We build carrying, spraying and inspection robots for farms, yards and building sites, and our own mechanics keep them running. We need a rubber-tracked, battery-driven, radio-controlled base to build them on.

1. Carries 300 kg of our equipment. We make our own decks and clamp or weld them on, so no hole pattern is needed, but the structure must stay reachable.
2. Drives at 5 km/h. With full load it climbs and descends a 1 in 5 ramp up to 100 m long, and stays parked on it with the power off.
3. Turns on the spot with full load, on concrete too.
4. Follows ground with 40 mm differences in level within 200 mm. Ground clearance is at least 120 mm over the middle 750 mm of its width.
5. At most 1,500 mm long, 1,350 mm wide and 450 mm high, to fit our trailers and leave room above for equipment.
6. Target mass 170 kg without our equipment.
7. Runs on 48 V, like our chargers, with 3 kW of drive power. It drives for an hour and a half on level ground with full load, and charges without taking the battery out.
8. Stops on the operator's command and when the radio signal is lost, even if its processor hangs. A master switch on the machine cuts the power.
9. Works outdoors in rain, dust and mud at 0 to 30 °C, and is hosed down afterwards.
10. Our mechanics change tracks, rollers and battery with hand tools and a jack. Bearings, seals and drives should be catalogue items.
11. 200 a year, at a middle price: we pay for durability, not for looks. Processes and suppliers are open.

**Design reasoning**

**What the ground asks of the drives**

I estimate the machine itself at about 195 kg, so I size everything for 495 kg loaded, or 4,856 N. On a 1 in 5 ramp the slope takes 952 N. Rolling resistance, assumed at a tenth of the weight, takes 476 N. That is 1,428 N, or 714 N a track.

Turning on the spot is harder. With friction at 0.7 and 920 mm of track on the ground, the scrubbing moment is 0.7 × 4,856 × 0.92 / 4 = 782 N m. Tracks on 1,006 mm centres must each push 777 N against it, plus 243 N of rolling resistance.

The track centres are therefore a real choice. At 700 mm each track would need 1,360 N instead of 1,020 N. Using the whole 1,350 mm allowed would put the centres near 1,160 mm and save only a tenth of the force, while the cross tubes grow to 1,024 mm. The middle tube would then pass its yield point in a 4 g bump. I stay at 1,006 mm.

**A small sprocket and a worm gearbox**

I take a catalogue track, 150 mm wide, with 47 links of 60 mm. Seven teeth give 420 mm a turn and a pitch radius of 66.8 mm. An eleven-tooth sprocket would wear more slowly, but the same pull would need 1.57 times the torque and a larger gearbox.

At 3,000 rpm and 15:1 the sprocket turns at 200 rpm, which is 5.04 km/h. Each 1.5 kW servo motor gives 4.7 N m. Through a worm unit of about 82 % efficiency that makes 58 N m at the sprocket, or 870 N of pull. The ramp needs 48 N m. The spin needs 68 N m, above the continuous rating but far below the 150 N m peak, so it is a short-time duty. An in-line planetary gearbox would waste less, but the worm unit has a hollow output shaft, turns the motor lengthwise and suits a middle price. At 15:1 it doesn't hold a slope by itself, so each motor has a spring brake.

The sprocket is overhung. Its middle is 119 mm from the gearbox's nearest output bearing, so I add a 6205 in a cast housing, 42.5 mm from the sprocket's middle. At peak torque the track pulls 2,245 N. That bends the 25 mm shaft with 95 N m, and with the torsion makes about 105 MPa, a seventh of 42CrMo4's yield point, which leaves room for the keyway and the track's pretension. One bored 80 mm hole in the cradle's outer plate centres both gearbox and housing.

**Frame**

Each side beam is a 4 mm channel, 136 mm wide and 55 mm deep, open downward. A closed tube of that depth would foul the rollers: their tops stand at 159 mm and the beam's lower edge at 135 mm. Webs close the channel behind the cross tubes.

Three S355 tubes join the beams. The worst static case is all 300 kg on the middle of one tube. Taking the beams as supports, 2,943 N × 870 mm / 4 = 640 N m. The middle tube, 60 × 40 × 4, sees 76 MPa, and 305 MPa in a 4 g bump, against a yield of 355 MPa. A 3 mm wall would see 381 MPa. The front tube has the same 4 mm wall, since a deck may set its whole load there. The rear tube is only 30 mm high and carries the drives and the control box.

At 200 machines a year, laser-cut and folded sheet, sawn tube and jig welding need no costly tools. The ears that carry the end rollers are S355 too, since they meet kerbs first.

**Rollers, rockers and idler**

Six fixed rollers a side would leave the machine standing on one of them at every stone. Sprung arms would follow the ground, but let a tall load sway. As drawn, the two end rollers are fixed and the other four sit in pairs on rockers. Each rocker swings 13.6° either way, so one roller can stand 2 × 100 × sin 13.6° = 47 mm above its partner.

The rollers are cast iron, 126 mm across. Their two treads stand 53 mm apart and straddle the track's 48 mm wide row of horns. 2,400 a year justify a pattern, and only treads, faces and bearing seats are turned. Each has two 6204 bearings packed in grease behind lip seals. If half the loaded machine stands on one end roller, 1,214 N goes to each ear, 39.5 mm from the bearing's middle: 48 N m, or 61 MPa in the 20 mm axle. The axle ends sit in slots that open downward, so a roller drops out complete.

One spoked wheel serves as idler and carrier roller. The idler's fork slides in a telescoping tube, and an M16 screw pushes it out. It comes back 50 mm to free the track and has 27 mm left for stretch. A grease cylinder with a recoil spring would soften the blow of a trapped stone, but adds seals and parts to service. I accept the stiffer screw.

**Power, heat and stopping**

Lead-acid batteries of 2.5 kWh weigh some 70 kg. Sixteen lithium iron phosphate cells of 50 Ah weigh 16.6 kg and give 51.2 V and 2,560 Wh. Driving on the level takes 486 N × 1.4 m/s = 680 W, or about 1,050 W from the battery at 65 % overall efficiency. With 90 % of the charge usable, that is 2.2 hours.

The drivers lose 90 W at full power. Through an 8 mm plate and a finned sink under the floor I estimate 0.45 K/W, so they run 40 K above the air. Downhill, a full battery can't take the energy back, so each driver has a brake resistor.

The isolator's auxiliary contact, a latching mushroom button and the receiver's stop relay lie in series ahead of the contactor coil, both brakes and the drivers' enable inputs. Any one of them stops the machine without the processor. The button sits in the control box's rear wall, more than 300 mm from either track.

Each motor's power and brake wires share one conduit, with the encoder lead beside it. They enter through split glands that open wide enough for finished plugs. The battery's two 25 mm² leads end in a keyed plug.

**Building and repairing**

The frame is welded, its pivots are reamed, and it is coated. Then come rockers, rollers and forks. Each gearbox is lowered between its plates and pushed outward into the bored hole; spacers and a shim fill the room behind. Shaft, sprocket and motor follow, then the tracks, the control box and the battery. For service, the battery comes out after one plug and two straps, by its two handles.

**Check against the brief**

1. Payload: met at rest, even with all 300 kg on the middle of either tube: 88 MPa of 355, taking the track centres as supports. At 4 g that makes 352 MPa, before the battery's weight and weld fatigue, so bumps stay open: the whole frame has to be calculated before release, and the tubes made deeper if need be. With a 3 mm wall, and the beams as supports, the front tube would see 94 MPa, which passes yield at 4 g, so decks would have to rest on both, with the load centred between them. I can't count on that with decks I don't design, so the front tube has the middle tube's 4 mm wall: 75 MPa, or 301 MPa at 4 g, for about 1 kg more. Reach: met, both tubes are open from above, except where the battery leads cross the middle one.
2. Speed: met, 5.04 km/h. Climbing: met by calculation, 48 of 58 N m. Parking: met, 2.1 N m at each motor against a 10 N m brake. Descent: to be tested. About 670 W for 71 s falls to two resistors that bear 400 W each for a short time. Their choppers' thresholds must match, or one resistor takes it all. On much longer descents the drivers get hot and stop the machine on its brakes.
3. Spin turn: met for short turns, to be tested on concrete.
4. Uneven ground: met between the rocking rollers, 47 mm; missed at both ends, where a fixed roller and its neighbour can differ by only 22 to 25 mm. The end rollers must ride on rockers too, three pairs a side. Their pivots fall where the three cross tubes meet the beams, so the frame must be laid out anew round them, and how far the track's pull tilts the outer pairs has to be worked out. Clearance: met, 138 mm under the rear tube.
5. Size: met, about 1,325 × 1,196 × 375 mm, and 27 mm longer with the idlers fully out.
6. Mass: missed, about 195 kg by estimate. The welded frame is the heaviest group. Saving 25 kg would take lighter rollers as well as a lighter frame, at a higher price, and the end rockers add some 3 kg, not counting the frame's new layout: would the buyer accept about 200 kg?
7. Voltage and power: met. Running time: 2.2 hours calculated, to be tested. Charging in place: met by the circuit, with the isolator on and the drives locked out. I must ask the buyer whether his chargers end at 56 V and give no more than the socket's 10 A.
8. Stopping: met by the circuit; missed for bystanders at the front. They need a latching mushroom button at each end, clear of the tracks and in series with the stop relay, and only the rear has one. On the front tube it would lie some 240 mm behind the tracks' front ends, perhaps under a deck. How to bring it within reach, clear of tracks, decks and kerbs, and how to lead its cable past the battery, has to be worked out. Master switch: met, the isolator breaks the battery's plus lead ahead of the whole box.
9. Weather: seals, gaskets and glands are in place, but hosing is to be tested. At 30 °C the drivers reach about 70 °C and cut out at 75 °C, too thin a margin for an estimate: the sink has to be measured before release, and enlarged if it falls short.
10. Service: met in layout, if the deck leaves room to lift the battery out; the track change is to be timed. Bearings, seals and drives are all catalogue items.
11. Price: not costed; I need quotes before release.

The model below still lacks the front stop button and the end rockers. I won't release it without them; the mass waits for the buyer's answer.

design.py (build123d, millimetres) builds the pieces and their assembly, and ends with product, the parts list, where each made piece names the folder of its shop programs. Its other words: bodies: what moves as one, the first standing still; joins: how the copies of a body hold; joints: a tree, each at 0 in the pose drawn; stops: copies that meet at the end of a range; couples: gears, screws, belts and cables; followers: pushed along until they touch; rolls: how it runs on the floor; cables: drawn only; order: each copy with the way it comes from, and how far; show: about six seconds of the product at work; along: threaded on before the wire is fixed; carries: the load of its use; yearly: how many are made in a year; spec: the ratings, loads, sizes and flows of such a product; drives: what moves each axis; tools: tool points with their payload. Part 1 of 4:

FILE: design.py
"""Rubber-track robot chassis: welded frame, two 48 V servo drives, rocker bogies, control box and lithium battery."""
import functools
import math

from build123d import *


# ---------------------------------------------------------------- axes: x from the sprocket toward the idler
SIDES = (-1, 1)  # right, left
TRACK_Y = 503
SPROCKET_Z = 218
IDLER_X, IDLER_Z = 1127, 226
CARRIER_X, CARRIER_Z = 535, 238
AXLE_Z = 96
REAR_X, FRONT_X = 85, 1005  # the two fixed rollers
PIVOT_XS, PIVOT_Z, BOGIE_ARM = (360, 720), 155, 100
ROLLER_XS = (REAR_X, *(x + way * BOGIE_ARM for x in PIVOT_XS for way in SIDES), FRONT_X)
GEAR_Y, WORM_RISE = 354, 63
RATIO = 15  # 5 km/h at 3000 rpm
MOTOR_X, MOTOR_Z = 164, SPROCKET_Z + WORM_RISE
TENSION_BACK = 50  # the idler comes back so far to take the track off

# ---------------------------------------------------------------- standard parts
HEXAGON = {3: (5.5, 2, 2.4), 4: (7, 2.8, 3.2), 6: (10, 4, 5.2), 8: (13, 5.3, 6.8), 10: (16, 6.4, 8.4), 12: (18, 7.5, 10.8), 16: (24, 10, 14.8)}  # across flats, head, nut
SOCKET_HEAD = {4: (7, 3), 5: (8.5, 4), 6: (10, 5), 8: (13, 6)}  # head, key
BUTTON_HEAD = {4: (7.6, 2.2), 6: (10.5, 3.3)}  # across, high
CLINCH, WASHER_T = (5.4, 7.9), 2.5
WELD_PLAY = 0.35  # across a piece that is set into another for welding
EDGE_BREAK = 0.3  # brushed onto the open edges of sheet that is too long for the tumbler

# ---------------------------------------------------------------- track 150 x 60 x 47
TRACK_W, LINKS, CARCASS, LUG_H = 150, 47, 17, 16
CORD_DEPTH = 10  # pitch line, from the running face
HORN_GAP, HORN_W, HORN_H, CORE_W = 26, 11, 17, 22

# ---------------------------------------------------------------- frame
BEAM_W, BEAM_H, BEAM_T, BEAM_R = 136, 55, 4, 5
BEAM_X0, BEAM_TOP = 87, 190
BEAM_LOW, BEAM_FOLD = BEAM_TOP - BEAM_H, BEAM_TOP - BEAM_T - BEAM_R
PLATE = 5  # ears, rockers and gussets
SLOT_W = 12.5  # takes an M12 axle end
JIG_D, REAR_JIG, FRONT_JIG = 6, ((98, 153), (195, 163)), ((890, 163), (990, 153))  # pin the ears to the beam for welding
REST_X, REST_L, REST_W, REST_TOP = 1057, 22, 28, 204  # 2 under the fork: it catches a knock, the slide carries the track
CARRIER_GAP, CARRIER_EAR_W = 66, 96
BOSS_D = 30
WEB_XS, CARRIER_SLOT = (145, 540, 940), (110, 34)  # a web closes the beam behind each cross tube, between the rollers
TUBE_W, TUBE_H, TUBE_WALL, TUBE_R, TUBE_Z = 60, 40, 4, 6, 168
MIDDLE_TUBE_X, FRONT_TUBE_X = 537, 952
DRIVE_TUBE_WALL = 3
WELD_LEG, FRONT_VENT = 5, (FRONT_TUBE_X + 8, 156)  # room for a fillet round the front tube, and the hole that vents and drains it
DRIVE_TUBE_X, DRIVE_TUBE_H, DRIVE_TUBE_TOP = 127, 30, 168
BEAM_SPAN = 2 * TRACK_Y - BEAM_W
EAR_SPAN = BEAM_SPAN - 2 * PLATE
CRADLE_T, CRADLE_HOLE, CRADLE_TOP, CRADLE_JIG = 6, 46, SPROCKET_Z + 58, (-60, 266)
GEAR_SPACER, GEAR_SHIM = 3, 1  # the shim is picked from 0.5, 1 and 1.5 to fill the welded cradle
TIE_X, TIE_Z, TIE_H, TIE_TAB = -88, 215, 42, 20
RAIL_Y, RAIL_W, RAIL_H, RAIL_Z = 250, 80, 46, 152
RAIL_X0, RAIL_X1 = MIDDLE_TUBE_X + TUBE_W / 2, FRONT_TUBE_X - TUBE_W / 2
BRACKET, BRACKET_T, BRACKET_Y, BRACKET_X0 = 25, 3, 100, -5  # angle under the control box
BRACKET_X1 = DRIVE_TUBE_X + TUBE_W / 2

# ---------------------------------------------------------------- tensioner
# Guide and slide are a cold-drawn telescoping pair, the bore and the slide within 0.2 of size: 0.6 to 1.4 of play. A mandrel stands in the guide
# while it is welded; both running faces stay bare of coat and are greased
GUIDE_W, GUIDE_H, GUIDE_WALL, GUIDE_R, GUIDE_X0, GUIDE_X1 = 50, 60, 4.5, 6, 780, 986
GUIDE_Z, GUIDE_END_T = BEAM_TOP + GUIDE_H / 2, 16
GUSSET_XS, GUSSET_W, GUSSET_H = (830, 958), 30, 42
SLIDE_W, SLIDE_H, SLIDE_WALL, SLIDE_R = 40, 50, 3, 5
TENSION_X, TENSION_L, TENSION_D, TENSION_PITCH = 722, 130, 16, 2
PLUG_T = 8
SLIDE_X0, FORK_X = TENSION_X + TENSION_L, GUIDE_X1 + TENSION_BACK
FORK_GAP, FORK_W, FORK_H, FORK_BASE_T, ARM_T, ARM_NOSE = 84, 100, 40, 12, 6, 16

# ---------------------------------------------------------------- wheels
ROLLER_D, ROLLER_W, ROLLER_GAP = 126, 92, 53
WHEEL_D, WHEEL_W, SPOKES = 128, 22, 5  # idler and carrier roller are one wheel
HUB_D, WAIST_D, WAIST_L, ROLLER_HUB_L, WHEEL_HUB_L = 62, 53, 28, ROLLER_W, 56
RIM_T, WEB_T, DRAFT = 6, 6, 2
RIM_BREAK = 0.5  # chamfer where a turned face runs out into the cast skin
WHEEL_BEARING = (20, 47, 14, 28.6)  # 6204: bore, outside, width, inner ring
WHEEL_SEAL = (28, 47, 7)  # DIN 3760 AS, flush in the hub, on the spacer; the hub is packed with grease between its two seals
STEP_D, STEP_PLAY = 41, 0.1  # the outer rings are pressed against a step that is so much shorter than the axle's collar
SEAT_EDGE = WHEEL_SEAL[2] + 1  # from a hub's face to its bearing
COLLAR_D, SPACER_D = 26, WHEEL_SEAL[0]
AXLE_SHIM = 0.5  # DIN 988, picked from 0.2 to 1 to fill the room between welded ears
AXLE_L, STUD_D = 190, 12
END_PLAY = 1  # an axle's shoulder or a sleeve ends so far short of its plate, and the nut clamps the bearings
AXLE_SHOULDER = BEAM_W / 2 - END_PLAY
BUSH = (20, 23, 16.5, 30, 1.5)  # bore, outside, length, flange, wall
ROCKER_GAP = BEAM_W + 2 * BUSH[4] + 1
ROCKER_HALF, ROCKER_DROP, ROCKER_ARCH = 130, 76, 78
PIVOT_SLEEVE_D, SLEEVE_BORE, PIVOT_BORE = BUSH[0] - 0.05, 12.5, 12.2
SPACER_BORE = WHEEL_BEARING[0] + 0.2
BOGIE_SWING = 13.6  # until a spacer meets the beam
FIT, SHAFT_FIT = 0.02, 0.012  # interference of a bearing's turning ring: in a wheel (N7), on a shaft (k5)

# ---------------------------------------------------------------- drive; z runs outward from the gearbox's outer face
GEAR_W, REGISTER_D, REGISTER_H = 106, 80, 3  # NMRV 063: over its side faces, and their 80 h8 registers; its hollow shaft is 112 long
GEAR_BODY_W, GEAR_HALF, GEAR_TOP = 90, 72, 102
CRADLE_GAP = GEAR_W + 2 * GEAR_SPACER + GEAR_SHIM
GEAR_PCD, GEAR_ANGLES, FLANGE_ANGLES = 95, (0, 45, 135, 180, 225, 270, 315), (45, 135, 225, 315)  # size 63 side face
GEAR_FEET, GEAR_NECK, NECK_X = (100, 73), 72, 118
WORM_D, HOLLOW_D = 26, 45
MOTOR, MOTOR_L, MOTOR_CAP_L, MOTOR_CAP_D, MOTOR_FLANGE_T, ADAPTER_T = 110, 136, 24, 76, 12, 10
MOTOR_PCD, MOTOR_SPIGOT, MOTOR_SHAFT = 130, 95, 19  # 110 servo flange
MOTOR_GLAND_X, MOTOR_GLAND_L, MOTOR_BLOCK = 96, 18, (28, 44, 6)
MOTOR_BAND, MOTOR_PLATE_X, MOTOR_PLATE, TIE_PCD = (80, 88), 47, (62, 24, 0.5), 94
GEAR_CAP, WORM_CAP_D, BREATHER_X, NECK_SCREWS = (-10, 57), 46, -13, 58
OUTPUT_BEARING, OUTPUT_SEAL = (22, 38, 75), (46, 54, 65)  # from, to, outside: 6009 and its seal
WORM_BEARINGS, WORM_SEAL = ((-62, -47, 25, 52), (76, 90, 35, 62)), (96, 103, 35, 52)  # 6205, 6007
STATOR, ROTOR_D = (24, 80, 60, 100), 58.6  # from, to, bore, outside
MOTOR_BEARINGS, BRAKE, ENCODER = ((2, 16, 20, 47), (92, 104, 17, 40)), (104, 132, 18, 84), (MOTOR_L, MOTOR_L + 16, 9, 48)
SHAFT_D, SHAFT_COLLAR, SHAFT_IN, SHAFT_OUT = 25, 30, -107, 119
SHAFT_STEP, SEAT_Z = REGISTER_H, 46  # the collar is bolted against the hollow shaft, which alone holds the shaft lengthwise
DRIVE_BEARING = (25, 52, 15, 33.6)  # 6205
FLOAT = 1.5  # the outer ring slides in its H7 seat, so far from the shoulder
DRIVE_SEAL = (40, 52, 7)  # DIN 3760 AS, on the hub's nose; the housing is packed with grease between it and the gearbox
KEY_W, KEY_H, KEY_DEPTH, HUB_KEY_DEPTH = 8, 7, 4, 3.3  # DIN 6885
KEYS = ((-GEAR_W / 2, 50), (93, 40))  # middle and length: in the gearbox, in the hub
END_TAP, END_TAP_DEPTH, END_DRILL_DEPTH, END_WASHER_D, END_WASHER_T = 10, 25, 30, 34, 6
HOUSING_FLANGE, HOUSING_FLANGE_T, HOUSING_D, HOUSING_END, HOUSING_BORE = 112, 10, 66, 71, 46
TEETH, SPROCKET_T, SPROCKET_ROOT, SPROCKET_TIP = 7, 15, 56.8, 69  # the teeth lie inside the track
SPROCKET_MID = TRACK_Y - GEAR_Y - GEAR_W / 2
HUB_FLANGE, HUB_FLANGE_T, HUB_PILOT, HUB_NOSE, HUB_PCD, HUB_SCREWS = 76, 12, 42, DRIVE_SEAL[0], 58, 6
HUB_STEP = (31, 1.5)  # across and long: it bears on the inner ring alone, and the keyway runs out through it
HUB_Z0, HUB_FACE, HUB_Z1 = SEAT_Z + DRIVE_BEARING[2], SPROCKET_MID - SPROCKET_T / 2, SHAFT_OUT + 1

# ---------------------------------------------------------------- control box; origin under its middle
BOX_X, BOX_Z = 71, DRIVE_TUBE_TOP + BRACKET
BOX_L, BOX_W, BOX_H, BOX_T = 208, 286, 120, 2
SKIRT, LID_PLAY, CORNER_GAP = 20, 0.4, 0.5
GASKET_W, GASKET_T, GASKET_R, LID_Z = 10, 6, 4, BOX_H + 4  # the rim squeezes the foam by a third
LID_SCREW_Z = 113
LID_SCREWS = ((-1, 0, -90), (-1, 0, 90), (1, 0, -90), (1, 0, 90), (0, 1, -30))  # the wall's way in x and y, and the place along it
PANEL_Z, METER_Y, SOCKET_Y = 62, -80, 85
METER, METER_HOLES, SOCKET, SOCKET_HOLES = (46, 26), 58, (28, 22), 40
STOP_Z, STOP_D, STOP_HEAD, STOP_DEPTH, STOP_THREAD_L, STOP_NUT = 23, 16, 40, 28, 9, (19, 4)  # latching stop button, under the charging socket
ISOLATOR_Z, ISOLATOR_NECK, ISOLATOR_SCREWS = 67, 50, [(26 * a, 26 * b) for a in SIDES for b in SIDES]
ISOLATOR, ISOLATOR_DEPTH, ISOLATOR_STUDS, STUD_L = 64, 34, 28, 16
GLAND_Y, GLAND_Z = 40, 45
GLAND_D, GLAND_THREAD_L, GLAND_BORE, GLAND_CAP, GLAND_H, GLAND_NUT, INSERT_D, INSERT_L = 32, 11, 27, 38, 14, 6, 28, 10  # M32 x 1.5
BUNDLE = {"conduit": (13, -6.6, 0), "lead": (10, 7, 4), "encoder": (6, 3.3, -9)}  # each side's cables: diameter, and place in the gland outward and up
TIED = {"conduit": (2.5, 5.4), "encoder": (-7.2, 6), "plus": (-6.6, -3.5), "minus": (3.6, -6.5)}  # places in the cable tie
AERIAL_AT, AERIAL_STUD = (-72, 0), 12  # under the overhanging floor, where it looks back at the operator; the steel box would screen it
RECEIVER_SCREWS = ((-61, 92), (19, 62))
SEAL_WASHER = (3, 6, 1)  # under the head of each, which squeezes it by a fifth
BOX_SCREWS = [(x, way * (BRACKET_Y + BRACKET / 2 + 1)) for x in (-61, 4) for way in SIDES]
MOUNT_L, MOUNT_W, MOUNT_T = 190, 276, 8  # it spreads the heat of drivers and resistors over the floor and the sink
MOUNT_TOP, FOOT_T = BOX_T + MOUNT_T, 2.5
SINK_X, SINK_L, SINK_BASE, FIN_H, FIN_T, FIN_PITCH, FINS = 17, 150, 4, 19, 2.4, 10, 19  # under the floor, between the brackets
SINK_LANE = 7 * FIN_PITCH  # a fin is left out under each driver, for the screws
SINK_SCREWS = [(SINK_X + x, way * SINK_LANE) for x in (-50, 0, 50) for way in SIDES]
DRIVER_AT, DRIVER, DRIVER_HOLES = (19, 88), (120, 72, 32), (130, 50)
CONTACTOR_X, CONTACTOR_HOLES, FUSE_X, FUSE_HOLES = 58, 66, 4, 78
MODULE_HOLES, DIODE_AT = 30, (25, 22)
RESISTOR_Y, RESISTOR_HOLES, RESISTOR_LEADS, RESISTOR_PINS = 132, 140, (29, 21), 6  # each stands between its driver and the wall
RESISTORS_AT = [(DRIVER_AT[0], side * RESISTOR_Y) for side in SIDES]
CONVERTER_AT, CONVERTER_HOLES = (-76, -88), 70
BOARD_X, BOARD_L, BOARD_W, BOARD_T, BOARD_HOLES, STANDOFF = -53, 76, 92, 1.6, (68, 84), 8
DRIVER_SCREWS = [(DRIVER_AT[0] + a * DRIVER_HOLES[0] / 2, side * DRIVER_AT[1] + b * DRIVER_HOLES[1] / 2) for side in SIDES for a in SIDES for b in SIDES]
FEET = [(CONTACTOR_X, 0, CONTACTOR_HOLES), (FUSE_X, 0, FUSE_HOLES), (*CONVERTER_AT, CONVERTER_HOLES), (*DIODE_AT, MODULE_HOLES)]
RESISTOR_SCREWS = [(x + way * RESISTOR_HOLES / 2, y) for x, y in RESISTORS_AT for way in SIDES]
UNIT_SCREWS = DRIVER_SCREWS + [(x, y + way * span / 2) for x, y, span in FEET for way in SIDES] + RESISTOR_SCREWS
BOARD_PLUGS = {"supply": (-12, -38), "stop": (-24, -38), "contactor": (31, 0), "right brake": (31, -20), "left brake": (31, 20), "right driver": (12, -38),
               "left driver": (12, 38), "receiver": (-18, 38), "charger": (-3, 38), "button": (-28, 38)}
BOARD_POSTS = [(BOARD_X + a * BOARD_HOLES[0] / 2, b * BOARD_HOLES[1] / 2) for a in SIDES for b in SIDES]
LID_OVER = BOX_T + LID_PLAY
MOUNT_TAPS = {6: BOX_SCREWS, 4: UNIT_SCREWS + SINK_SCREWS, 3: BOARD_POSTS}
DRIVER_POSTS, POST_H = {"plus": -2, "minus": 18}, 10  # along the driver's top
DRIVER_PLUGS, SHROUD_H, DRIVER_PLUG_H = {"motor": (46, 12, 28), "resistor": (-20, 9, 12), "encoder": (-35, 10, 18), "command": (-50, 8, 14)}, 6, 14  # place, width, length
CONTACTOR, CONTACTOR_POSTS, FUSE_H, FUSE_POSTS = (48, 66), 24, 24, 44
BRANCHES, BRANCH_X, BRANCH_H = {"meter": -26, "converter": -18, "charger": -10}, 27, 14  # the blade fuses' terminals on the fuse block
DIODE, RESISTOR = (14, 20, 12), (128, 14, 40)
CONVERTER = (34, 58, 22)
RECEIVER, RECEIVER_AT = (94, 42, 16), tuple(sum(v) / 2 for v in zip(*RECEIVER_SCREWS))
RECEIVER_TAPS = [(RECEIVER_AT[0] - x, z - RECEIVER_AT[1]) for x, z in RECEIVER_SCREWS]
PANEL_DEPTH, BEZEL_T, ISOLATOR_TAP = 22, 3, 10
ALL_WALLS = [(-1, 0), (1, 0), (0, -1), (0, 1)]

# ---------------------------------------------------------------- battery; origin under the middle of its case
TRAY_T, TRAY_H, TRAY_PLAY, STUDS = 3, 19, 3, (90, 185)
BATTERY_X, BATTERY_Y, BATTERY_Z = 747, -10, RAIL_Z + BEAM_T + TRAY_T
CASE_L, CASE_W, CASE_H, CASE_T = 239, 415, 198, 1.5
STEP_W, STEP_H, SHELF_DROP = 45, 170, 3
CASE_SCREW_Z = 188
CASE_PLAY, TAPE_T, TAPE_W = 1, 1.5, 25  # the lid squeezes its foam tape by a third
CASE_SCREWS = (*((way, 0, y) for way in SIDES for y in (-130, 30, 175)), (0, 1, -70), (0, 1, 70))
CELL, CELL_ROW, CELL_POLES = (27, 148, 130), 8, 110
SEPARATOR_T, ROW_GAP, END_PLATE_T, LIFTING_EAR = 0.5, 1, 3, 24
BAND_W, BAND_T, BAND_ZS = 16, 0.8, (30, 100)
LINK_W, LINK_T, POLE_H, POLE_TAP, LUG_REACH, BARREL_H = 18, 2, 3, 8, 13, 12
POLE_WASHER = (6.4, 14, 1.5)  # DIN 6796, drawn pressed flat; it is 2 high when free
LINER, SIDE_LINER, BULKHEAD_H, INSULATION = 10, 5, 126, 2  # the liners are pushed down beside the block, and press on its bands
TOP_PAD_L, TOP_PAD_T, PAD_SQUEEZE = 150, 20, 1.5  # the foam is larger than its room, and presses on the cells
CELL_PITCH, ROW_PITCH = CELL[0] + SEPARATOR_T, CELL[1] + ROW_GAP
PACK_L, PACK_W = CELL_ROW * CELL_PITCH + SEPARATOR_T, ROW_PITCH + CELL[1]
BLOCK_L = PACK_L + 2 * END_PLATE_T
PACK_Y, CELL_Z = CASE_W / 2 - CASE_T - LINER - PACK_W / 2, CASE_T + INSULATION
POLE_Z = CELL_Z + CELL[2] + POLE_H
COVER_Z = POLE_Z + LINK_T + POLE_WASHER[2] + BUTTON_HEAD[6][1]  # on the pole screws
COVER_TOP = COVER_Z + INSULATION
TOP_PAD_H = CASE_H - CASE_T - COVER_TOP + PAD_SQUEEZE
PACK_FUSE_AT, SENSE_X = (-30, -102), -98  # on the cell cover: the fuse, and the slot for the sense wires
PACK_FUSE_SCREWS = [(PACK_FUSE_AT[0] + way * FUSE_HOLES / 2, PACK_FUSE_AT[1]) for way in SIDES]
STRAP_YS, STRAP_W, STRAP_T, PAD_W, PAD_T, BUCKLE_UP = (-66, 116), 44, 1.5, 76, 2, 147
HANDLE_YS, HANDLE_SCREWS = (-126, 176), (-32, 0, 32)
SHELF_Y, SHELF_Z = (STEP_W - CASE_W) / 2, STEP_H - SHELF_DROP
PLUG_X, OUTLET_X, PLUG_H, PLUG_HOLES = -90, 88, 25, 22
PLUG_L, PLUG_W, PLUG_NOSE, PLUG_LIFT = 50, 36, 12, 4  # the plug pulls out over the case's lip
PLUG_SCREW_X, LEAD_HOLE_X, LEAD_HOLE, LEAD_PITCH = 18, 8, 26, 11
TRAY_L, TRAY_W = (size + 2 * (TRAY_T + TRAY_PLAY) for size in (CASE_L, CASE_W))
TRAY_STUDS = [(a * STUDS[0], b * STUDS[1] - BATTERY_Y) for a in SIDES for b in SIDES]
INNER_L = CASE_L - 2 * CASE_T
SHELF_SCREWS = [(x, SHELF_Y + way * PLUG_HOLES / 2) for x in (PLUG_X + PLUG_SCREW_X, OUTLET_X - PLUG_SCREW_X) for way in SIDES]
SHELF_W, SHELF_LIP = STEP_W + 12, 14
CELL_PLACES = [((k - (CELL_ROW - 1) / 2) * CELL_PITCH, PACK_Y + row * ROW_PITCH / 2) for row in SIDES for k in range(CELL_ROW)]
SEPARATOR_PLACES = [((k - CELL_ROW / 2) * CELL_PITCH, PACK_Y + row * ROW_PITCH / 2) for row in SIDES for k in range(CELL_ROW + 1)]
BRIDGE = ROW_PITCH - CELL_POLES
LINK_PLACES = [((k + 1 - CELL_ROW / 2) * CELL_PITCH, PACK_Y + row * (ROW_PITCH + (-1) ** k * CELL_POLES) / 2) for row in SIDES for k in range(CELL_ROW - 1)]
LUG_X, LUG_Y = CELL_PLACES[0][0], BRIDGE / 2 + LUG_REACH  # the two end lugs' barrels, from the middle of the pack
PROTECTION, PROTECTION_POSTS, PROTECTION_POST_H = (160, 100, 20), 60, 34
STRAP_LIP, STRAP_TOP = Vector(TRAY_L / 2, TRAY_H - TRAY_T + 1), Vector(CASE_L / 2 + 1, CASE_H + PAD_T)

UP, DOWN = (Align.CENTER, Align.CENTER, Align.MIN), (Align.CENTER, Align.CENTER, Align.MAX)


# ================================================================ shapes that many pieces share
def outline(corners):
    """A flat outline through corners (x, y), or (x, y, radius) where it is rounded."""
    with BuildSketch() as sketch:
        Polygon(*[corner[:2] for corner in corners], align=None)
        for x, y, radius in [corner for corner in corners if len(corner) == 3]:
            fillet(sketch.vertices().sort_by_distance((x, y, 0))[0], radius)
    return sketch.sketch


def both_ends(half):
    """A profile (r, z) that is alike on both sides of z = 0."""
    return [*half, *[(r, -z, *rest) for r, z, *rest in reversed(half)]]


def turned(profile):
    with BuildPart() as part:
        with BuildSketch(Plane.XZ):
            add(outline(profile))
        revolve(axis=Axis.Z)
    return part.part


def ring(bore, outside, length, chamfers=0):
    with BuildPart() as part:
        Cylinder(outside / 2, length, align=UP)
        Cylinder(bore / 2, length, align=UP, mode=Mode.SUBTRACT)
        if chamfers:
            chamfer(part.edges().filter_by(GeomType.CIRCLE), chamfers)
    return part.part


def box_tube(width, height, wall, radius, length):
    with BuildPart() as tube:
        with BuildSketch():
            RectangleRounded(width, height, radius)
            RectangleRounded(width - 2 * wall, height - 2 * wall, radius - wall, mode=Mode.SUBTRACT)
        extrude(amount=length)
    return tube.part


def open_slot(x, y, angle):
    """An axle's slot: its round end about (x, y), open toward the angle."""
    with BuildSketch() as slot:
        with Locations(Location((x, y, 0), angle)):
            Circle(SLOT_W / 2)
            Rectangle(40, SLOT_W, align=(Align.MIN, Align.CENTER))
    return slot.sketch


def folded(length, width, height, t, r, walls):
    """Sheet that lies on z = 0 about the origin, with walls (their ways in x and y) bent up. Sizes are outside."""
    bend = r + t
    x0, x1 = [way * (length / 2 - bend * ((way, 0) in walls)) for way in SIDES]
    y0, y1 = [way * (width / 2 - bend * ((0, way) in walls)) for way in SIDES]
    with BuildPart() as pan:
        with Locations(((x0 + x1) / 2, (y0 + y1) / 2)):
            Box(x1 - x0, y1 - y0, t, align=UP)
        for a, b in walls:
            root = Vector(a * (length / 2 - bend) + abs(b) * (x0 + x1) / 2, b * (width / 2 - bend) + abs(a) * (y0 + y1) / 2, bend)
            section = Plane(root, x_dir=(a, b, 0), z_dir=(b, -a, 0))
            span = y1 - y0 if a else x1 - x0
            with BuildSketch(section):
                Circle(bend)
                Circle(r, mode=Mode.SUBTRACT)
                Rectangle(bend, bend, align=(Align.MIN, Align.MAX), mode=Mode.INTERSECT)
            extrude(amount=span / 2, both=True)
            with BuildSketch(section):
                with Locations((r, 0)):
                    Rectangle(t, height - bend, align=(Align.MIN, Align.MIN))
            extrude(amount=(span if len(walls) < 4 else width if a else length - 2 * (t + CORNER_GAP)) / 2, both=True)  # a box's walls close its corners
    return pan.part


def cut_edges(sheet, t):
    """The edges round the cut faces of sheet, which are one thickness wide."""
    return ShapeList(dict.fromkeys(edge for face in sheet.faces() if 2 * face.area < t * face.outer_wire().length for edge in face.edges() if edge.length > t + 0.1))


def on_wall(a, b, along, z, length, width, inset=0):
    """A place on the wall of a box that looks toward (a, b); its z points out and its y up."""
    return Plane((a * (length / 2 - inset) + abs(b) * along, b * (width / 2 - inset) + abs(a) * along, z), x_dir=(-b, a, 0), z_dir=(a, b, 0)).location


def polar(diameter, angles):
    return [(diameter / 2 * math.cos(math.radians(a)), diameter / 2 * math.sin(math.radians(a))) for a in angles]


# ================================================================ frame; upright plates are drawn in (x, z)
def make_side_beam(edge=EDGE_BREAK):
    with BuildPart() as beam:
        with Locations(Location(((BEAM_X0 + FRONT_X) / 2, 0, BEAM_TOP), (180, 0, 0))):
            add(folded(FRONT_X - BEAM_X0, BEAM_W, BEAM_H, BEAM_T, BEAM_R, [(0, -1), (0, 1)]))
        with BuildSketch(Plane.XY.offset(BEAM_TOP)):
            with Locations((CARRIER_X, 0)):
                RectangleRounded(*CARRIER_SLOT, 6)  # the carrier roller dips in here
        extrude(amount=-BEAM_T, mode=Mode.SUBTRACT)
        if edge:
            chamfer(cut_edges(beam, BEAM_T), edge)
        with BuildSketch(Plane.XZ):
            with Locations(*[(x, PIVOT_Z) for x in PIVOT_XS]):
                Circle((BOSS_D + WELD_PLAY) / 2)
            with Locations(*REAR_JIG, *FRONT_JIG, FRONT_VENT):
                Circle(JIG_D / 2)
            with Locations((MIDDLE_TUBE_X, 160)):
                SlotOverall(22, BEAM_T)  # marks the middle tube, and vents it
        extrude(amount=BEAM_W, both=True, mode=Mode.SUBTRACT)
    return beam.part


def make_beam_web():
    half, top, cope = (BEAM_W - 2 * BEAM_T - WELD_PLAY) / 2, BEAM_H - BEAM_T, BEAM_R + 1
    with BuildPart() as web:
        with BuildSketch():
            add(outline([(-half, 0), (half, 0), (half, top - cope), (half - cope, top), (cope - half, top), (-half, top - cope)]))
            with Locations((0, top)):
                RectangleRounded(CARRIER_SLOT[1], CARRIER_SLOT[1], 6, mode=Mode.SUBTRACT)  # clears the carrier roller
        extrude(amount=PLATE)
    return web.part


def make_drive_ear():
    foot, edge = AXLE_Z - 17, BEAM_LOW - 2
    with BuildPart() as ear:
        with BuildSketch():
            add(outline([(REAR_X - 38, foot, 10), (REAR_X + 38, foot, 10), (REAR_X + 41, edge, 32), (207, edge, 3), (207, BEAM_FOLD, 10), (BEAM_X0, BEAM_FOLD, 5), (REAR_X - 38, 148, 50)]))
            add(open_slot(REAR_X, AXLE_Z, -90), mode=Mode.SUBTRACT)
            with Locations(*REAR_JIG):
                Circle(JIG_D / 2, mode=Mode.SUBTRACT)
        extrude(amount=PLATE)
    return ear.part


def make_idler_ear():
    foot, edge, nose = AXLE_Z - 17, BEAM_LOW - 2, REST_X + REST_L / 2
    with BuildPart() as ear:
        with BuildSketch():
            add(outline([(875, edge, 3), (FRONT_X - 47, edge, 32), (FRONT_X - 38, foot, 10), (FRONT_X + 42, foot, 18), (nose, 122, 30), (nose, REST_TOP, 2),
                         (nose - REST_L - 3, REST_TOP, 5), (FRONT_X, BEAM_FOLD, 5), (875, BEAM_FOLD, 10)]))
            add(open_slot(FRONT_X, AXLE_Z, -90), mode=Mode.SUBTRACT)
            with Locations(*FRONT_JIG):
                Circle(JIG_D / 2, mode=Mode.SUBTRACT)
        extrude(amount=PLATE)
    return ear.part


def make_inner_ear():
    """The idler ear that the front tube stands on: it reaches past the tube all round."""
    with BuildPart() as ear:
        add(make_idler_ear())
        with BuildSketch():
            with Locations((FRONT_TUBE_X, TUBE_Z)):
                RectangleRounded(TUBE_W + 2 * WELD_LEG, TUBE_H + 2 * WELD_LEG, WELD_LEG)
        extrude(amount=PLATE)
        with Locations(FRONT_VENT):
            Hole(JIG_D / 2)
    return ear.part


def make_fork_rest():
    with BuildPart() as rest:
        with BuildSketch():
            RectangleRounded(REST_L, REST_W, 2)
        extrude(amount=PLATE)
    return rest.part


def make_carrier_ear():
    rise = CARRIER_Z - BEAM_TOP
    with BuildPart() as ear:
        with BuildSketch():
            add(outline([(-CARRIER_EAR_W / 2, 0), (CARRIER_EAR_W / 2, 0), (CARRIER_EAR_W / 2, 6, 5), (17, rise + 15, 8), (-17, rise + 15, 8), (-CARRIER_EAR_W / 2, 6, 5)]))
            add(open_slot(0, rise, 90), mode=Mode.SUBTRACT)
        extrude(amount=PLATE)
    return ear.part


def make_pivot_boss():
    with BuildPart() as boss:
        Cylinder(BOSS_D / 2, BEAM_W)
        Hole(BUSH[1] / 2)  # H7, for the bushes
        chamfer(boss.edges().filter_by(GeomType.CIRCLE).group_by(SortBy.RADIUS)[0], BUSH[4])
        chamfer(boss.edges().filter_by(GeomType.CIRCLE).group_by(SortBy.RADIUS)[-1], 0.5)
    return boss.part


def make_middle_tube():
    return box_tube(TUBE_W, TUBE_H, TUBE_WALL, TUBE_R, BEAM_SPAN)


def make_front_tube():
    return box_tube(TUBE_W, TUBE_H, TUBE_WALL, TUBE_R, EAR_SPAN)


def make_drive_tube():
    return box_tube(TUBE_W, DRIVE_TUBE_H, DRIVE_TUBE_WALL, TUBE_R, EAR_SPAN)


def cradle_plate(centre, angles):
    shelf, low, back, nose = 207, 143, -GEAR_HALF, TIE_X - 11
    notch = [DRIVE_TUBE_X + way * (TUBE_W / 2 + WELD_PLAY) for way in SIDES]  # it sits astride the drive tube
    with BuildPart() as plate:
        with BuildSketch():
            add(outline([(back, low, 8), (notch[0], low, 2), (notch[0], DRIVE_TUBE_TOP, 4), (notch[1], DRIVE_TUBE_TOP, 4), (notch[1], low, 2), (notch[1] + 8, low, 2),
                         (notch[1] + 8, shelf, 5), (95, shelf, 25), (30, CRADLE_TOP, 60), (back, CRADLE_TOP, 6), (back, TIE_Z + 25, 5), (nose, TIE_Z + 25, 6), (nose, TIE_Z - 25, 6),
                         (back, TIE_Z - 25, 5)]))
            with Locations((0, SPROCKET_Z)):
                Circle(centre / 2, mode=Mode.SUBTRACT)
                with Locations(*polar(GEAR_PCD, angles)):
                    Circle(4.5, mode=Mode.SUBTRACT)
            with Locations((TIE_X, TIE_Z)):
                Rectangle(CRADLE_T + WELD_PLAY, TIE_TAB + WELD_PLAY, mode=Mode.SUBTRACT)
        extrude(amount=CRADLE_T)
    return plate.part


def make_cradle_plate():
    return cradle_plate(CRADLE_HOLE, range(0, 360, 45))


def make_register_plate():
    """The cradle's outer plate. One bored 80 H8 hole centres the gearbox from one side and the bearing housing from the other."""
    with BuildPart() as plate:
        add(cradle_plate(REGISTER_D, FLANGE_ANGLES))
        with Locations(CRADLE_JIG):
            Hole(JIG_D / 2)
    return plate.part


def make_cradle_tie():
    with BuildPart() as tie:
        with BuildSketch():
            Rectangle(CRADLE_GAP, TIE_H)
            Rectangle(CRADLE_GAP + 2 * CRADLE_T - 1, TIE_TAB)
        extrude(amount=CRADLE_T)
    return tie.part


def gearbox_packing(thickness):
    with BuildPart() as packing:
        with BuildSketch():
            Circle(GEAR_PCD / 2 + 8)
            Circle(REGISTER_D / 2 + 0.25, mode=Mode.SUBTRACT)
            with PolarLocations(GEAR_PCD / 2, 8):
                Circle(4.25, mode=Mode.SUBTRACT)
        extrude(amount=thickness)
    return packing.part


def make_gearbox_spacer():
    return gearbox_packing(GEAR_SPACER)


def make_gearbox_shim():
    return gearbox_packing(GEAR_SHIM)


def make_battery_rail(edge=EDGE_BREAK):
    length = RAIL_X1 - RAIL_X0
    with BuildPart() as rail:
        add(folded(length, RAIL_W, RAIL_H, BEAM_T, BEAM_R, [(0, 1)]))
        fillet(rail.edges().filter_by(Axis.Y).group_by(Axis.Z)[-1], 14)
        if edge:
            chamfer(cut_edges(rail, BEAM_T), edge)
        with BuildSketch():
            with Locations(*[(way * STUDS[0], STUDS[1] - RAIL_Y + RAIL_W / 2) for way in SIDES]):
                SlotOverall(13, 7)
        extrude(amount=BEAM_T, mode=Mode.SUBTRACT)
    return rail.part


def bracket_holes():
    """Along the bracket from its middle; the left bracket is the right one turned round."""
    middle = (BRACKET_X0 + BRACKET_X1) / 2
    return sorted({way * (BOX_X + x - middle) for x, _ in BOX_SCREWS for way in SIDES})


def make_box_bracket():
    with BuildPart() as bracket:
        with BuildSketch():
            add(outline([(0, 0), (BRACKET, 0), (BRACKET, BRACKET_T), (BRACKET_T, BRACKET_T), (BRACKET_T, BRACKET), (0, BRACKET)]))
        extrude(amount=(BRACKET_X1 - BRACKET_X0) / 2, both=True)
        with Locations(*[Location((BRACKET / 2 + 1, 0, z), (90, 0, 0)) for z in bracket_holes()]):
            Hole(3.5, BRACKET_T)
    return bracket.part


# ================================================================ tensioner
def make_guide_tube():
    return box_tube(GUIDE_W, GUIDE_H, GUIDE_WALL, GUIDE_R, GUIDE_X1 - GUIDE_X0)


def make_guide_end():
    with BuildPart() as end:
        with BuildSketch():
            RectangleRounded(GUIDE_W, GUIDE_H, GUIDE_R)
            Circle(TENSION_D / 2, mode=Mode.SUBTRACT)  # M16
        extrude(amount=GUIDE_END_T)
    return end.part


def make_guide_gusset():
    with BuildPart() as gusset:
        with BuildSketch():
            add(outline([(0, 0), (GUSSET_W, 0), (GUSSET_W, 5, 2), (6, GUSSET_H, 2), (0, GUSSET_H)]))
        extrude(amount=PLATE)
    return gusset.part


def make_slide_tube():
    return box_tube(SLIDE_W, SLIDE_H, SLIDE_WALL, SLIDE_R, FORK_X - SLIDE_X0 - PLUG_T)


def make_slide_plug():
    with BuildPart() as plug:
        with BuildSketch():
            RectangleRounded(SLIDE_W - SLIDE_WALL, SLIDE_H - SLIDE_WALL, SLIDE_R - SLIDE_WALL / 2)  # it lies on the tube's end, with half the wall left for the weld
        extrude(amount=PLUG_T)
    return plug.part


def make_fork_base():
    with BuildPart() as base:
        with BuildSketch():
            RectangleRounded(FORK_W, FORK_H, 2)
            with Locations((0, GUIDE_Z - IDLER_Z)):
                RectangleRounded(SLIDE_W + 2 * SLIDE_WALL, SLIDE_H + 2 * SLIDE_WALL, SLIDE_WALL)  # closes the slide tube, and takes its weld all round
        extrude(amount=FORK_BASE_T)
    return base.part


def make_fork_arm():
    root = FORK_X + FORK_BASE_T - IDLER_X
    with BuildPart() as arm:
        with BuildSketch():
            add(outline([(root, -FORK_H / 2), (ARM_NOSE, -FORK_H / 2, 5), (ARM_NOSE, FORK_H / 2, 5), (root, FORK_H / 2)]))
            add(open_slot(0, 0, 0), mode=Mode.SUBTRACT)  # the track pulls the axle into it
        extrude(amount=ARM_T)
    return arm.part


# ================================================================ bogies and wheels; axes along z
def make_rocker_plate():
    drop, foot = AXLE_Z - PIVOT_Z, -ROCKER_DROP
    with BuildPart() as rocker:
        with BuildSketch() as flat:
            add(outline([(-ROCKER_HALF, foot), (ROCKER_HALF, foot), (ROCKER_HALF, -39, 30), (0, 33, 35), (-ROCKER_HALF, -39, 30)]))
            with Locations((0, -25 - ROCKER_ARCH)):
                Circle(ROCKER_ARCH, mode=Mode.SUBTRACT)
            fillet(flat.vertices().group_by(Axis.Y)[0], 5)
            for way in SIDES:
                add(open_slot(way * BOGIE_ARM, drop, -90), mode=Mode.SUBTRACT)
            Circle(PIVOT_BORE / 2, mode=Mode.SUBTRACT)
        extrude(amount=PLATE)
    return rocker.part


def sleeve_profile(outside, bore, length):
    half = length / 2
    return both_ends([(outside / 2, half - 0.5), (outside / 2 - 0.5, half), (bore / 2 + 0.3, half), (bore / 2, half - 0.3)])


def make_pivot_sleeve():
    return turned(sleeve_profile(PIVOT_SLEEVE_D, PIVOT_BORE, ROCKER_GAP))


def bearing_z(hub_length):
    """The inner face of a wheel's bearing, from the wheel's middle."""
    return hub_length / 2 - SEAT_EDGE - WHEEL_BEARING[2]


def hub_bore(hub_length):
    """The bore of a wheel, from its face inward: one seat for seal and bearing, down to the cast step."""
    r, face, step = (WHEEL_BEARING[1] - FIT) / 2, hub_length / 2, bearing_z(hub_length) - STEP_PLAY / 2
    return [(r + 1, face), (r, face - 1), (r, step), (STEP_D / 2, step)]


def roller_section():
    """Half of the twin wheel, from its waist over the tread to the hub's face."""
    rim, hub, web, slope = ROLLER_D / 2, HUB_D / 2, ROLLER_GAP / 2 + WEB_T, math.tan(math.radians(DRAFT))
    face, end = ROLLER_W / 2, ROLLER_HUB_L / 2
    return [(WAIST_D / 2, WAIST_L / 2, 10), (hub + 4, ROLLER_GAP / 2, 5), (rim - RIM_BREAK, ROLLER_GAP / 2), (rim, ROLLER_GAP / 2 + RIM_BREAK), (rim, face - 1), (rim - 1, face),
            (rim - RIM_T + RIM_BREAK, face), (rim - RIM_T, face - RIM_BREAK), (rim - RIM_T - slope * (face - web), web, 3), (hub + slope * (end - web), web, 3),
            (hub, end - RIM_BREAK), (hub - RIM_BREAK, end)]


def make_road_roller():
    return turned(both_ends([*roller_section(), *hub_bore(ROLLER_HUB_L)]))


def wheel_section():
    """Half of the narrow wheel, from its tread to the hub's face."""
    rim, hub, slope = WHEEL_D / 2, HUB_D / 2, math.tan(math.radians(DRAFT))
    face, web, end = WHEEL_W / 2, WEB_T / 2 + 1, WHEEL_HUB_L / 2
    return [(rim, face - 1), (rim - 1, face), (rim - RIM_T, face), (rim - RIM_T - slope * (face - web), web, 2), (hub + slope * (end - web), web, 2), (hub, end)]


def wheel_windows():
    inner, outer = HUB_D / 2 + 5, WHEEL_D / 2 - RIM_T - 4
    with BuildPart() as windows:
        with BuildSketch():
            for k in range(SPOKES):
                SlotArc(CenterArc((0, 0), (inner + outer) / 2, k * 360 / SPOKES, 30), outer - inner)
        extrude(amount=WEB_T, both=True, taper=-DRAFT)
    return windows.part


def make_guide_wheel():
    with BuildPart() as wheel:
        add(turned(both_ends([*wheel_section(), *hub_bore(WHEEL_HUB_L)])))
        add(wheel_windows(), mode=Mode.SUBTRACT)
    return wheel.part


def axle_half():
    """From the collar between the bearings to the tip of the M12 end."""
    seat, collar, stud, end = WHEEL_BEARING[0] / 2, bearing_z(ROLLER_HUB_L), STUD_D / 2, AXLE_L / 2
    return [(COLLAR_D / 2, collar), (seat, collar), (seat, AXLE_SHOULDER - 1), (seat - 1, AXLE_SHOULDER), (stud, AXLE_SHOULDER), (stud, end - 1.2), (stud - 1.2, end)]


def make_roller_axle():
    return turned(both_ends([*axle_half(), (0, AXLE_L / 2)]))


def spacer_length(gap):
    """From a bearing, or from its shim between welded plates, to the plate."""
    hub_length = ROLLER_HUB_L if gap in (BEAM_W, ROCKER_GAP) else WHEEL_HUB_L
    return gap / 2 - bearing_z(hub_length) - WHEEL_BEARING[2] - AXLE_SHIM * (gap != ROCKER_GAP)


def spacer(gap):
    return turned(sleeve_profile(SPACER_D, SPACER_BORE, spacer_length(gap)))


def make_ear_spacer():
    return spacer(BEAM_W)


def make_rocker_spacer():
    return spacer(ROCKER_GAP)


def make_carrier_spacer():
    return spacer(CARRIER_GAP)


def make_idler_spacer():
    return spacer(FORK_GAP)


def wheel_sleeve_half(gap):
    seat, collar = WHEEL_BEARING[0] / 2, bearing_z(WHEEL_HUB_L)
    return [(COLLAR_D / 2, collar), (seat, collar), *sleeve_profile(2 * seat, SLEEVE_BORE, gap - 2 * END_PLAY)[:4]]


def make_idler_sleeve():
    return turned(both_ends(wheel_sleeve_half(FORK_GAP)))


def make_carrier_sleeve():
    return turned(both_ends(wheel_sleeve_half(CARRIER_GAP)))


# ================================================================ drive
def shaft_profile():
    slip, seat, collar = SHAFT_D / 2 - 0.015, (SHAFT_D + SHAFT_FIT) / 2, SHAFT_COLLAR / 2
    return [(slip - 1, SHAFT_IN), (slip, SHAFT_IN + 1), (slip, SHAFT_STEP), (collar, SHAFT_STEP), (collar, SEAT_Z), (seat, SEAT_Z), (seat, HUB_Z0 - 1), (slip, HUB_Z0),
            (slip, SHAFT_OUT - 1), (slip - 1, SHAFT_OUT)]


def key_place(z, diameter=SHAFT_D, depth=KEY_DEPTH):
    return Plane((diameter / 2 - depth, 0, z), x_dir=(0, 0, 1), z_dir=(1, 0, 0))


def make_drive_shaft():
    with BuildPart() as shaft:
        add(turned([(0, SHAFT_IN), *shaft_profile(), (0, SHAFT_OUT)]))
        for z, length in KEYS:
            with BuildSketch(key_place(z)):
                SlotOverall(length, KEY_W)
            extrude(amount=KEY_H, mode=Mode.SUBTRACT)
        with Locations((0, 0, SHAFT_OUT), Location((0, 0, SHAFT_IN), (180, 0, 0))):
            Hole(END_TAP / 2, END_TAP_DEPTH)  # M10
            Hole(4.25, END_DRILL_DEPTH)
    return shaft.part


def make_end_washer():
    return ring(END_TAP + 0.5, END_WASHER_D, END_WASHER_T)


def housing_outside():
    spigot, flange, body, face = REGISTER_D / 2 - 0.015, HOUSING_FLANGE / 2, HOUSING_D / 2, CRADLE_T + HOUSING_FLANGE_T
    nose = REGISTER_H + 0.5
    return [(spigot - 0.5, nose), (spigot, nose + 0.5), (spigot, CRADLE_T), (flange, CRADLE_T), (flange, face - 1), (flange - 1, face), (body, face), (body, HOUSING_END - 1),
            (body - 1, HOUSING_END)]


def housing_inside():
    seat = DRIVE_BEARING[1] / 2
    return [(seat + 1, HOUSING_END), (seat, HOUSING_END - 1), (seat, SEAT_Z - FLOAT), (HOUSING_BORE / 2, SEAT_Z - FLOAT), (HOUSING_BORE / 2, housing_outside()[0][1])]


def make_bearing_housing():
    with BuildPart() as housing:
        add(turned([*housing_outside(), *housing_inside()]))
        with Locations(*polar(GEAR_PCD, FLANGE_ANGLES)):
            Hole(4.5)
    return housing.part


def hub_outside():
    nose, flange, pilot, back = HUB_NOSE / 2, HUB_FLANGE / 2, HUB_PILOT / 2 - 0.025, HUB_FACE - HUB_FLANGE_T
    step, shoulder = HUB_STEP[0] / 2, HUB_Z0 + HUB_STEP[1]
    return [(step, HUB_Z0), (step, shoulder), (nose - 0.6, shoulder), (nose, shoulder + 1.5), (nose, back), (flange - 1, back), (flange, back + 1), (flange, HUB_FACE),
            (pilot, HUB_FACE), (pilot, HUB_Z1 - 1), (pilot - 1, HUB_Z1)]


HUB_HOLES = polar(HUB_PCD, [30 + k * 360 / HUB_SCREWS for k in range(HUB_SCREWS)])


def make_sprocket_hub():
    r = SHAFT_D / 2
    with BuildPart() as hub:
        add(turned([*hub_outside(), (r + 0.5, HUB_Z1), (r, HUB_Z1 - 0.5), (r, HUB_Z0 + 0.5), (r + 0.5, HUB_Z0)]))
        with BuildSketch():
            Rectangle(r + HUB_KEY_DEPTH, KEY_W, align=(Align.MIN, Align.CENTER))
        extrude(amount=HUB_Z1, mode=Mode.SUBTRACT)
        with Locations(*HUB_HOLES):
            Hole(4)  # M8
    return hub.part


def sprocket_blank():
    with BuildSketch() as flat:
        Circle(SPROCKET_ROOT)
        with PolarLocations(0, TEETH, 180):
            add(outline([(50, -15), (SPROCKET_TIP, -6.5, 4), (SPROCKET_TIP, 6.5, 4), (50, 15)]))
        with PolarLocations(48, TEETH, 180):
            Circle(7, mode=Mode.SUBTRACT)  # mud falls through
    return flat.sketch


def make_sprocket():
    with BuildPart() as sprocket:
        extrude(sprocket_blank(), SPROCKET_T)
        Hole(HUB_PILOT / 2)
        with Locations(*HUB_HOLES):
            Hole(4.5)
    return sprocket.part


# ================================================================ track, bought; drawn in (x, z), its width along the piece's z
TRACK_WHEELS = [(Vector(0, SPROCKET_Z), SPROCKET_ROOT), (Vector(CARRIER_X, CARRIER_Z), WHEEL_D / 2), (Vector(IDLER_X, IDLER_Z), WHEEL_D / 2),
                (Vector(FRONT_X, AXLE_Z), ROLLER_D / 2), (Vector(REAR_X, AXLE_Z), ROLLER_D / 2)]


def track_path(depth):
    """Arcs and straights round the wheels, that far outside the running face, from the bottom of the sprocket's back."""
    pairs = list(zip(TRACK_WHEELS, TRACK_WHEELS[1:] + TRACK_WHEELS[:1]))
    leaves = [math.degrees(math.atan2((b - a).Y, (b - a).X) + math.acos((p - q) / (b - a).length)) for (a, p), (b, q) in pairs]
    at = lambda centre, radius, angle: centre + Vector(radius + depth, 0).rotate(Axis.Z, angle)
    edges = []
    for k, ((a, p), (b, q)) in enumerate(pairs):
        start, wrap = leaves[k - 1], (leaves[k - 1] - leaves[k]) % 360
        edges += [Edge.make_three_point_arc(*[at(a, p, start - f * wrap) for f in (0, 0.5, 1)]), Edge.make_line(at(a, p, leaves[k]), at(b, q, leaves[k]))]
    return edges, math.radians(leaves[-1] % 360 - 180) * (SPROCKET_ROOT + depth)


def track_places(phase):
    """One place a link on the running face: x along the track, z outward. At phase 0 they meet the sprocket's teeth."""
    edges, first = track_path(CORD_DEPTH)
    total, places = sum(edge.length for edge in edges), []
    for link in range(LINKS):
        run, k = (first + (link + phase) * total / LINKS) % total, 0
        while run > edges[k].length:
            run, k = run - edges[k].length, k + 1
        way = edges[k].tangent_at(run / edges[k].length)
        out = way.rotate(Axis.Z, 90)
        places.append(Plane(edges[k].position_at(run / edges[k].length) - out * CORD_DEPTH, x_dir=way, z_dir=out).location)
    return places

def track_band(inner, outer, width):
    with BuildPart() as band:
        with BuildSketch():
            add(Face(Wire(track_path(outer)[0])))
            add(Face(Wire(track_path(inner)[0])), mode=Mode.SUBTRACT)
        extrude(amount=width / 2, both=True)
    return band.part


def wedge(low, z0, high, z1):
    """A drafted block between two outlines."""
    return Solid.make_loft([Wire.make_polygon([(x, y, z) for x, y in corners]) for corners, z in ((low, z0), (high, z1))], ruled=True)


def rect(x0, x1, y0, y1):
    return [(x0, y0), (x1, y0), (x1, y1), (x0, y1)]


def tread_lug():
    foot, top, edge = CARCASS - 4, CARCASS + LUG_H, TRACK_W / 2 - 1
    bar = lambda half, y: [(-half, 14), (half, 14), (half + (y - 14) / 7, y), (-half + (y - 14) / 7, y)]
    with BuildPart() as lug:
        add(wedge(rect(-24, 22, 2, 28), foot, rect(-18, 16, 7, 23), top))
        add(wedge(bar(16, edge), foot, bar(7.5, edge - 14), top))
        with Locations((0, 42, top)):
            with GridLocations(0, 7, 1, 5):
                Box(40, 2.5, 2, mode=Mode.SUBTRACT)  # fine ribs across the bar
    return lug.part


def guide_horn(way):
    y = way * (HORN_GAP + HORN_W) / 2
    return wedge(rect(-6, 6, y - 2.5, y + 2.5), -HORN_H, rect(-CORE_W / 2, CORE_W / 2, y - HORN_W / 2, y + HORN_W / 2), 3)


def make_track():
    # Each link has a steel core with two horns, moulded in with the cords; all is drawn as one piece of rubber
    with BuildPart() as window:
        add(wedge(rect(-18, 18, -12, 12), -4, rect(-9, 9, -12, 12), CARCASS - 3))  # a tooth's pocket
        Box(12, 10, CARCASS + 2, align=UP)
    lug, horn = tread_lug(), guide_horn(1)
    with BuildPart() as track:
        add(track_band(0, CARCASS, TRACK_W))
        chamfer(track.edges().group_by(Axis.Z)[0] + track.edges().group_by(Axis.Z)[-1], 3)
        add([block.moved(place * Rot(0, 0, turn)) for place in track_places(0.5) for turn in (0, 180) for block in (lug, horn)])
        add([window.part.moved(place) for place in track_places(0)], mode=Mode.SUBTRACT)
        split(bisect_by=Plane.XZ, keep=Keep.BOTTOM)  # lugs flatten on the ground
    return track.part


# ================================================================ gearbox, bought; origin on its output axis, x toward the motor
def along_x(x, z=0):
    return Plane.YZ.offset(x).shift_origin((x, 0, z))


def bores(steps, z=0):
    """A stepped round body along x through (x, diameter) corners, its axis at that height."""
    with BuildPart() as body:
        with BuildSketch(Plane.XY.offset(z)):
            add(outline([(x, d / 2) for x, d in steps]))
        revolve(axis=Axis((0, 0, z), (1, 0, 0)))
    return body.part


def stepped(*rows):
    """Corners for bores() from rows (from, to, diameter)."""
    return [(rows[0][0], 0), *[(x, d) for a, b, d in rows for x in (a, b)], (rows[-1][1], 0)]


def collar(x0, x1, bore, outside, z=0):
    return bores([(x0, bore), (x0, outside), (x1, outside), (x1, bore)], z)


def make_gearbox_housing():
    middle, height = (GEAR_TOP - GEAR_HALF) / 2, GEAR_TOP + GEAR_HALF
    with BuildPart() as housing:
        with Locations((0, 0, middle)):
            Box(2 * GEAR_HALF, GEAR_BODY_W, height)
        fillet(housing.edges(), 3)
        for way in SIDES:
            with BuildSketch(Plane.XZ.offset(way * GEAR_BODY_W / 2)):
                with Locations((0, middle)):
                    RectangleRounded(2 * GEAR_HALF - 16, height - 18, 6)
                with Locations((GEAR_CAP[0], GEAR_TOP)):
                    Rectangle(4, GEAR_TOP, mode=Mode.SUBTRACT)  # rib
            extrude(amount=-way * 10, mode=Mode.SUBTRACT)
        with BuildSketch(Plane.XZ):
            Circle(55)
            with Locations(GEAR_CAP):
                Circle(22)
        extrude(amount=GEAR_W / 2, both=True)
        with Locations(Plane.XZ):
            Cylinder(REGISTER_D / 2 - 0.015, GEAR_W + 2 * REGISTER_H)
        with BuildSketch(Plane.XY.offset(GEAR_TOP)):  # the top is sunk between four feet
            RectangleRounded(2 * GEAR_HALF - 14, 54, 3)
            RectangleRounded(68, GEAR_BODY_W - 12, 3)
            with Locations((34, 0)):
                Rectangle(30, 22, mode=Mode.SUBTRACT)  # rating plate
        extrude(amount=-3, mode=Mode.SUBTRACT)
        with BuildSketch(along_x(-GEAR_HALF, middle)):
            RectangleRounded(GEAR_BODY_W - 24, height - 22, 5)
            with Locations((0, WORM_RISE - middle)):
                Circle(WORM_CAP_D / 2 + 4, mode=Mode.SUBTRACT)  # rim of the worm's end cover
                Circle(WORM_CAP_D / 2)
        extrude(amount=3, mode=Mode.SUBTRACT)
        with Locations((0, 0, GEAR_TOP)):
            with GridLocations(*GEAR_FEET, 2, 2):
                Hole(4.25, 14)
        with BuildSketch(along_x(GEAR_HALF - 1, WORM_RISE)):
            RectangleRounded(GEAR_NECK, GEAR_NECK, 5)
        extrude(amount=NECK_X - GEAR_HALF + 1)
        with BuildSketch(along_x(NECK_X - 8, WORM_RISE)):
            with GridLocations(GEAR_NECK, GEAR_NECK, 2, 2):
                RectangleRounded(28, 28, 6)
        extrude(amount=-17, mode=Mode.SUBTRACT)
        with Locations(Plane.XZ):  # oil room, bearing seats and seal seats
            Cylinder(56, 2 * OUTPUT_BEARING[0], mode=Mode.SUBTRACT)
            Cylinder(OUTPUT_BEARING[2] / 2, 2 * OUTPUT_BEARING[1], mode=Mode.SUBTRACT)
            Cylinder(OUTPUT_SEAL[2] / 2, GEAR_W + 2 * REGISTER_H, mode=Mode.SUBTRACT)
        (a, b, _, small), (c, d, _, large) = WORM_BEARINGS
        add(bores(stepped((a - 2, a, 44), (a, b, small), (b, c, 44), (c, d, large), (d, NECK_X, WORM_SEAL[3])), WORM_RISE), mode=Mode.SUBTRACT)
        with Locations((BREATHER_X, 0, GEAR_TOP)):
            Hole(5, 22)
        for way in SIDES:
            with BuildSketch(Plane.XZ.offset(way * GEAR_W / 2)):
                with Locations(*polar(GEAR_PCD, GEAR_ANGLES)):
                    Circle(4)  # M8
            extrude(amount=-way * 16, mode=Mode.SUBTRACT)
            with BuildSketch(Plane.XZ.offset(way * GEAR_W / 2)):
                with Locations(GEAR_CAP):
                    Circle(16)
            extrude(amount=-way * 5, mode=Mode.SUBTRACT)
    return housing.part


def make_gearbox_adapter():
    face = MOTOR_X - ADAPTER_T
    with BuildPart() as adapter:
        with BuildSketch(along_x(NECK_X, WORM_RISE)):
            RectangleRounded(GEAR_NECK, GEAR_NECK, 8)
        extrude(amount=8)
        add(bores([(NECK_X, 0), (NECK_X, 58), (face - 12, 62), (face, 84), (face, 0)], WORM_RISE))
        for plane in (Plane.XY.offset(WORM_RISE), Plane.XZ.shift_origin((0, 0, WORM_RISE))):
            with BuildSketch(plane):
                add(outline([(NECK_X + 8, -34), (face, -50), (face, 50), (NECK_X + 8, 34)]))  # ribs
            extrude(amount=2.5, both=True)
        with BuildSketch(along_x(face, WORM_RISE)):
            RectangleRounded(MOTOR, MOTOR, 9)
            with Locations(*polar(MOTOR_PCD, FLANGE_ANGLES)):
                Circle(4.5, mode=Mode.SUBTRACT)
        extrude(amount=ADAPTER_T)
        add(bores(stepped((NECK_X, MOTOR_X - 4, 48), (MOTOR_X - 4, MOTOR_X, MOTOR_SPIGOT)), WORM_RISE), mode=Mode.SUBTRACT)
    return adapter.part


def make_gearbox_fittings():
    """The breather, and the heads of the adapter's four screws."""
    with BuildPart() as fittings:
        with Locations((BREATHER_X, 0, GEAR_TOP - 3)):
            add(turned([(1.5, -10), (5, -10), (5, 0), (9, 0), (9, 2), (4, 2), (4, 13), (5.5, 13), (5.5, 19, 1.5), (0, 19), (0, 11), (1.5, 11)]))
        with BuildSketch(Plane.XY.offset(GEAR_TOP - 1)):
            with Locations((BREATHER_X, 0)):
                RegularPolygon(7, 6, major_radius=False)
        extrude(amount=5)
        with Locations(Plane((NECK_X - 8, 0, WORM_RISE), x_dir=(0, 1, 0), z_dir=(-1, 0, 0))):
            with GridLocations(NECK_SCREWS, NECK_SCREWS, 2, 2):
                add(socket_head(6))
    return fittings.part


def make_worm():
    (a, b, small, _), (c, _, large, _), mouth = *WORM_BEARINGS, MOTOR_X - 6
    with BuildPart() as worm:
        add(bores(stepped((a, b, small - 0.04), (b, -30, 30), (-30, 30, WORM_D), (30, c - 6, 30), (c - 6, c, 41), (c, mouth, large - 0.04))))
        add(bores(stepped((MOTOR_X - 44, mouth, MOTOR_SHAFT))), mode=Mode.SUBTRACT)
        with Locations((mouth, 0, 0)):
            Box(38, 2 * (MOTOR_SHAFT / 2 + 2.8), 6, align=(Align.MAX, Align.CENTER, Align.CENTER), mode=Mode.SUBTRACT)
    return worm.part


def make_worm_wheel():
    """Bronze rim on its hollow shaft: bore 25 H8, keyway 8."""
    rim, shaft, end = WORM_RISE - WORM_D / 2 - 0.3, HOLLOW_D / 2 - 0.02, GEAR_W / 2 + SHAFT_STEP
    with BuildPart() as wheel:
        add(turned(both_ends([(rim, 11), (rim - 10, 11), (rim - 12, 7), (27, 7), (27, OUTPUT_BEARING[0] - 0.2), (shaft, OUTPUT_BEARING[0] - 0.2), (shaft, end), (SHAFT_D / 2 + 0.5, end), (SHAFT_D / 2, end - 0.5)])))
        Box(SHAFT_D / 2 + HUB_KEY_DEPTH, KEY_W, 2 * end, align=(Align.MIN, Align.CENTER, Align.CENTER), mode=Mode.SUBTRACT)
    return wheel.part


def make_gearbox_bearings():
    with BuildPart() as bearings:
        for way in SIDES:
            with Locations(Plane((0, way * OUTPUT_BEARING[0], 0), z_dir=(0, way, 0))):
                add(ring(HOLLOW_D, OUTPUT_BEARING[2], OUTPUT_BEARING[1] - OUTPUT_BEARING[0], 0.6))
        for row in WORM_BEARINGS:
            add(collar(*row, WORM_RISE))
    return bearings.part
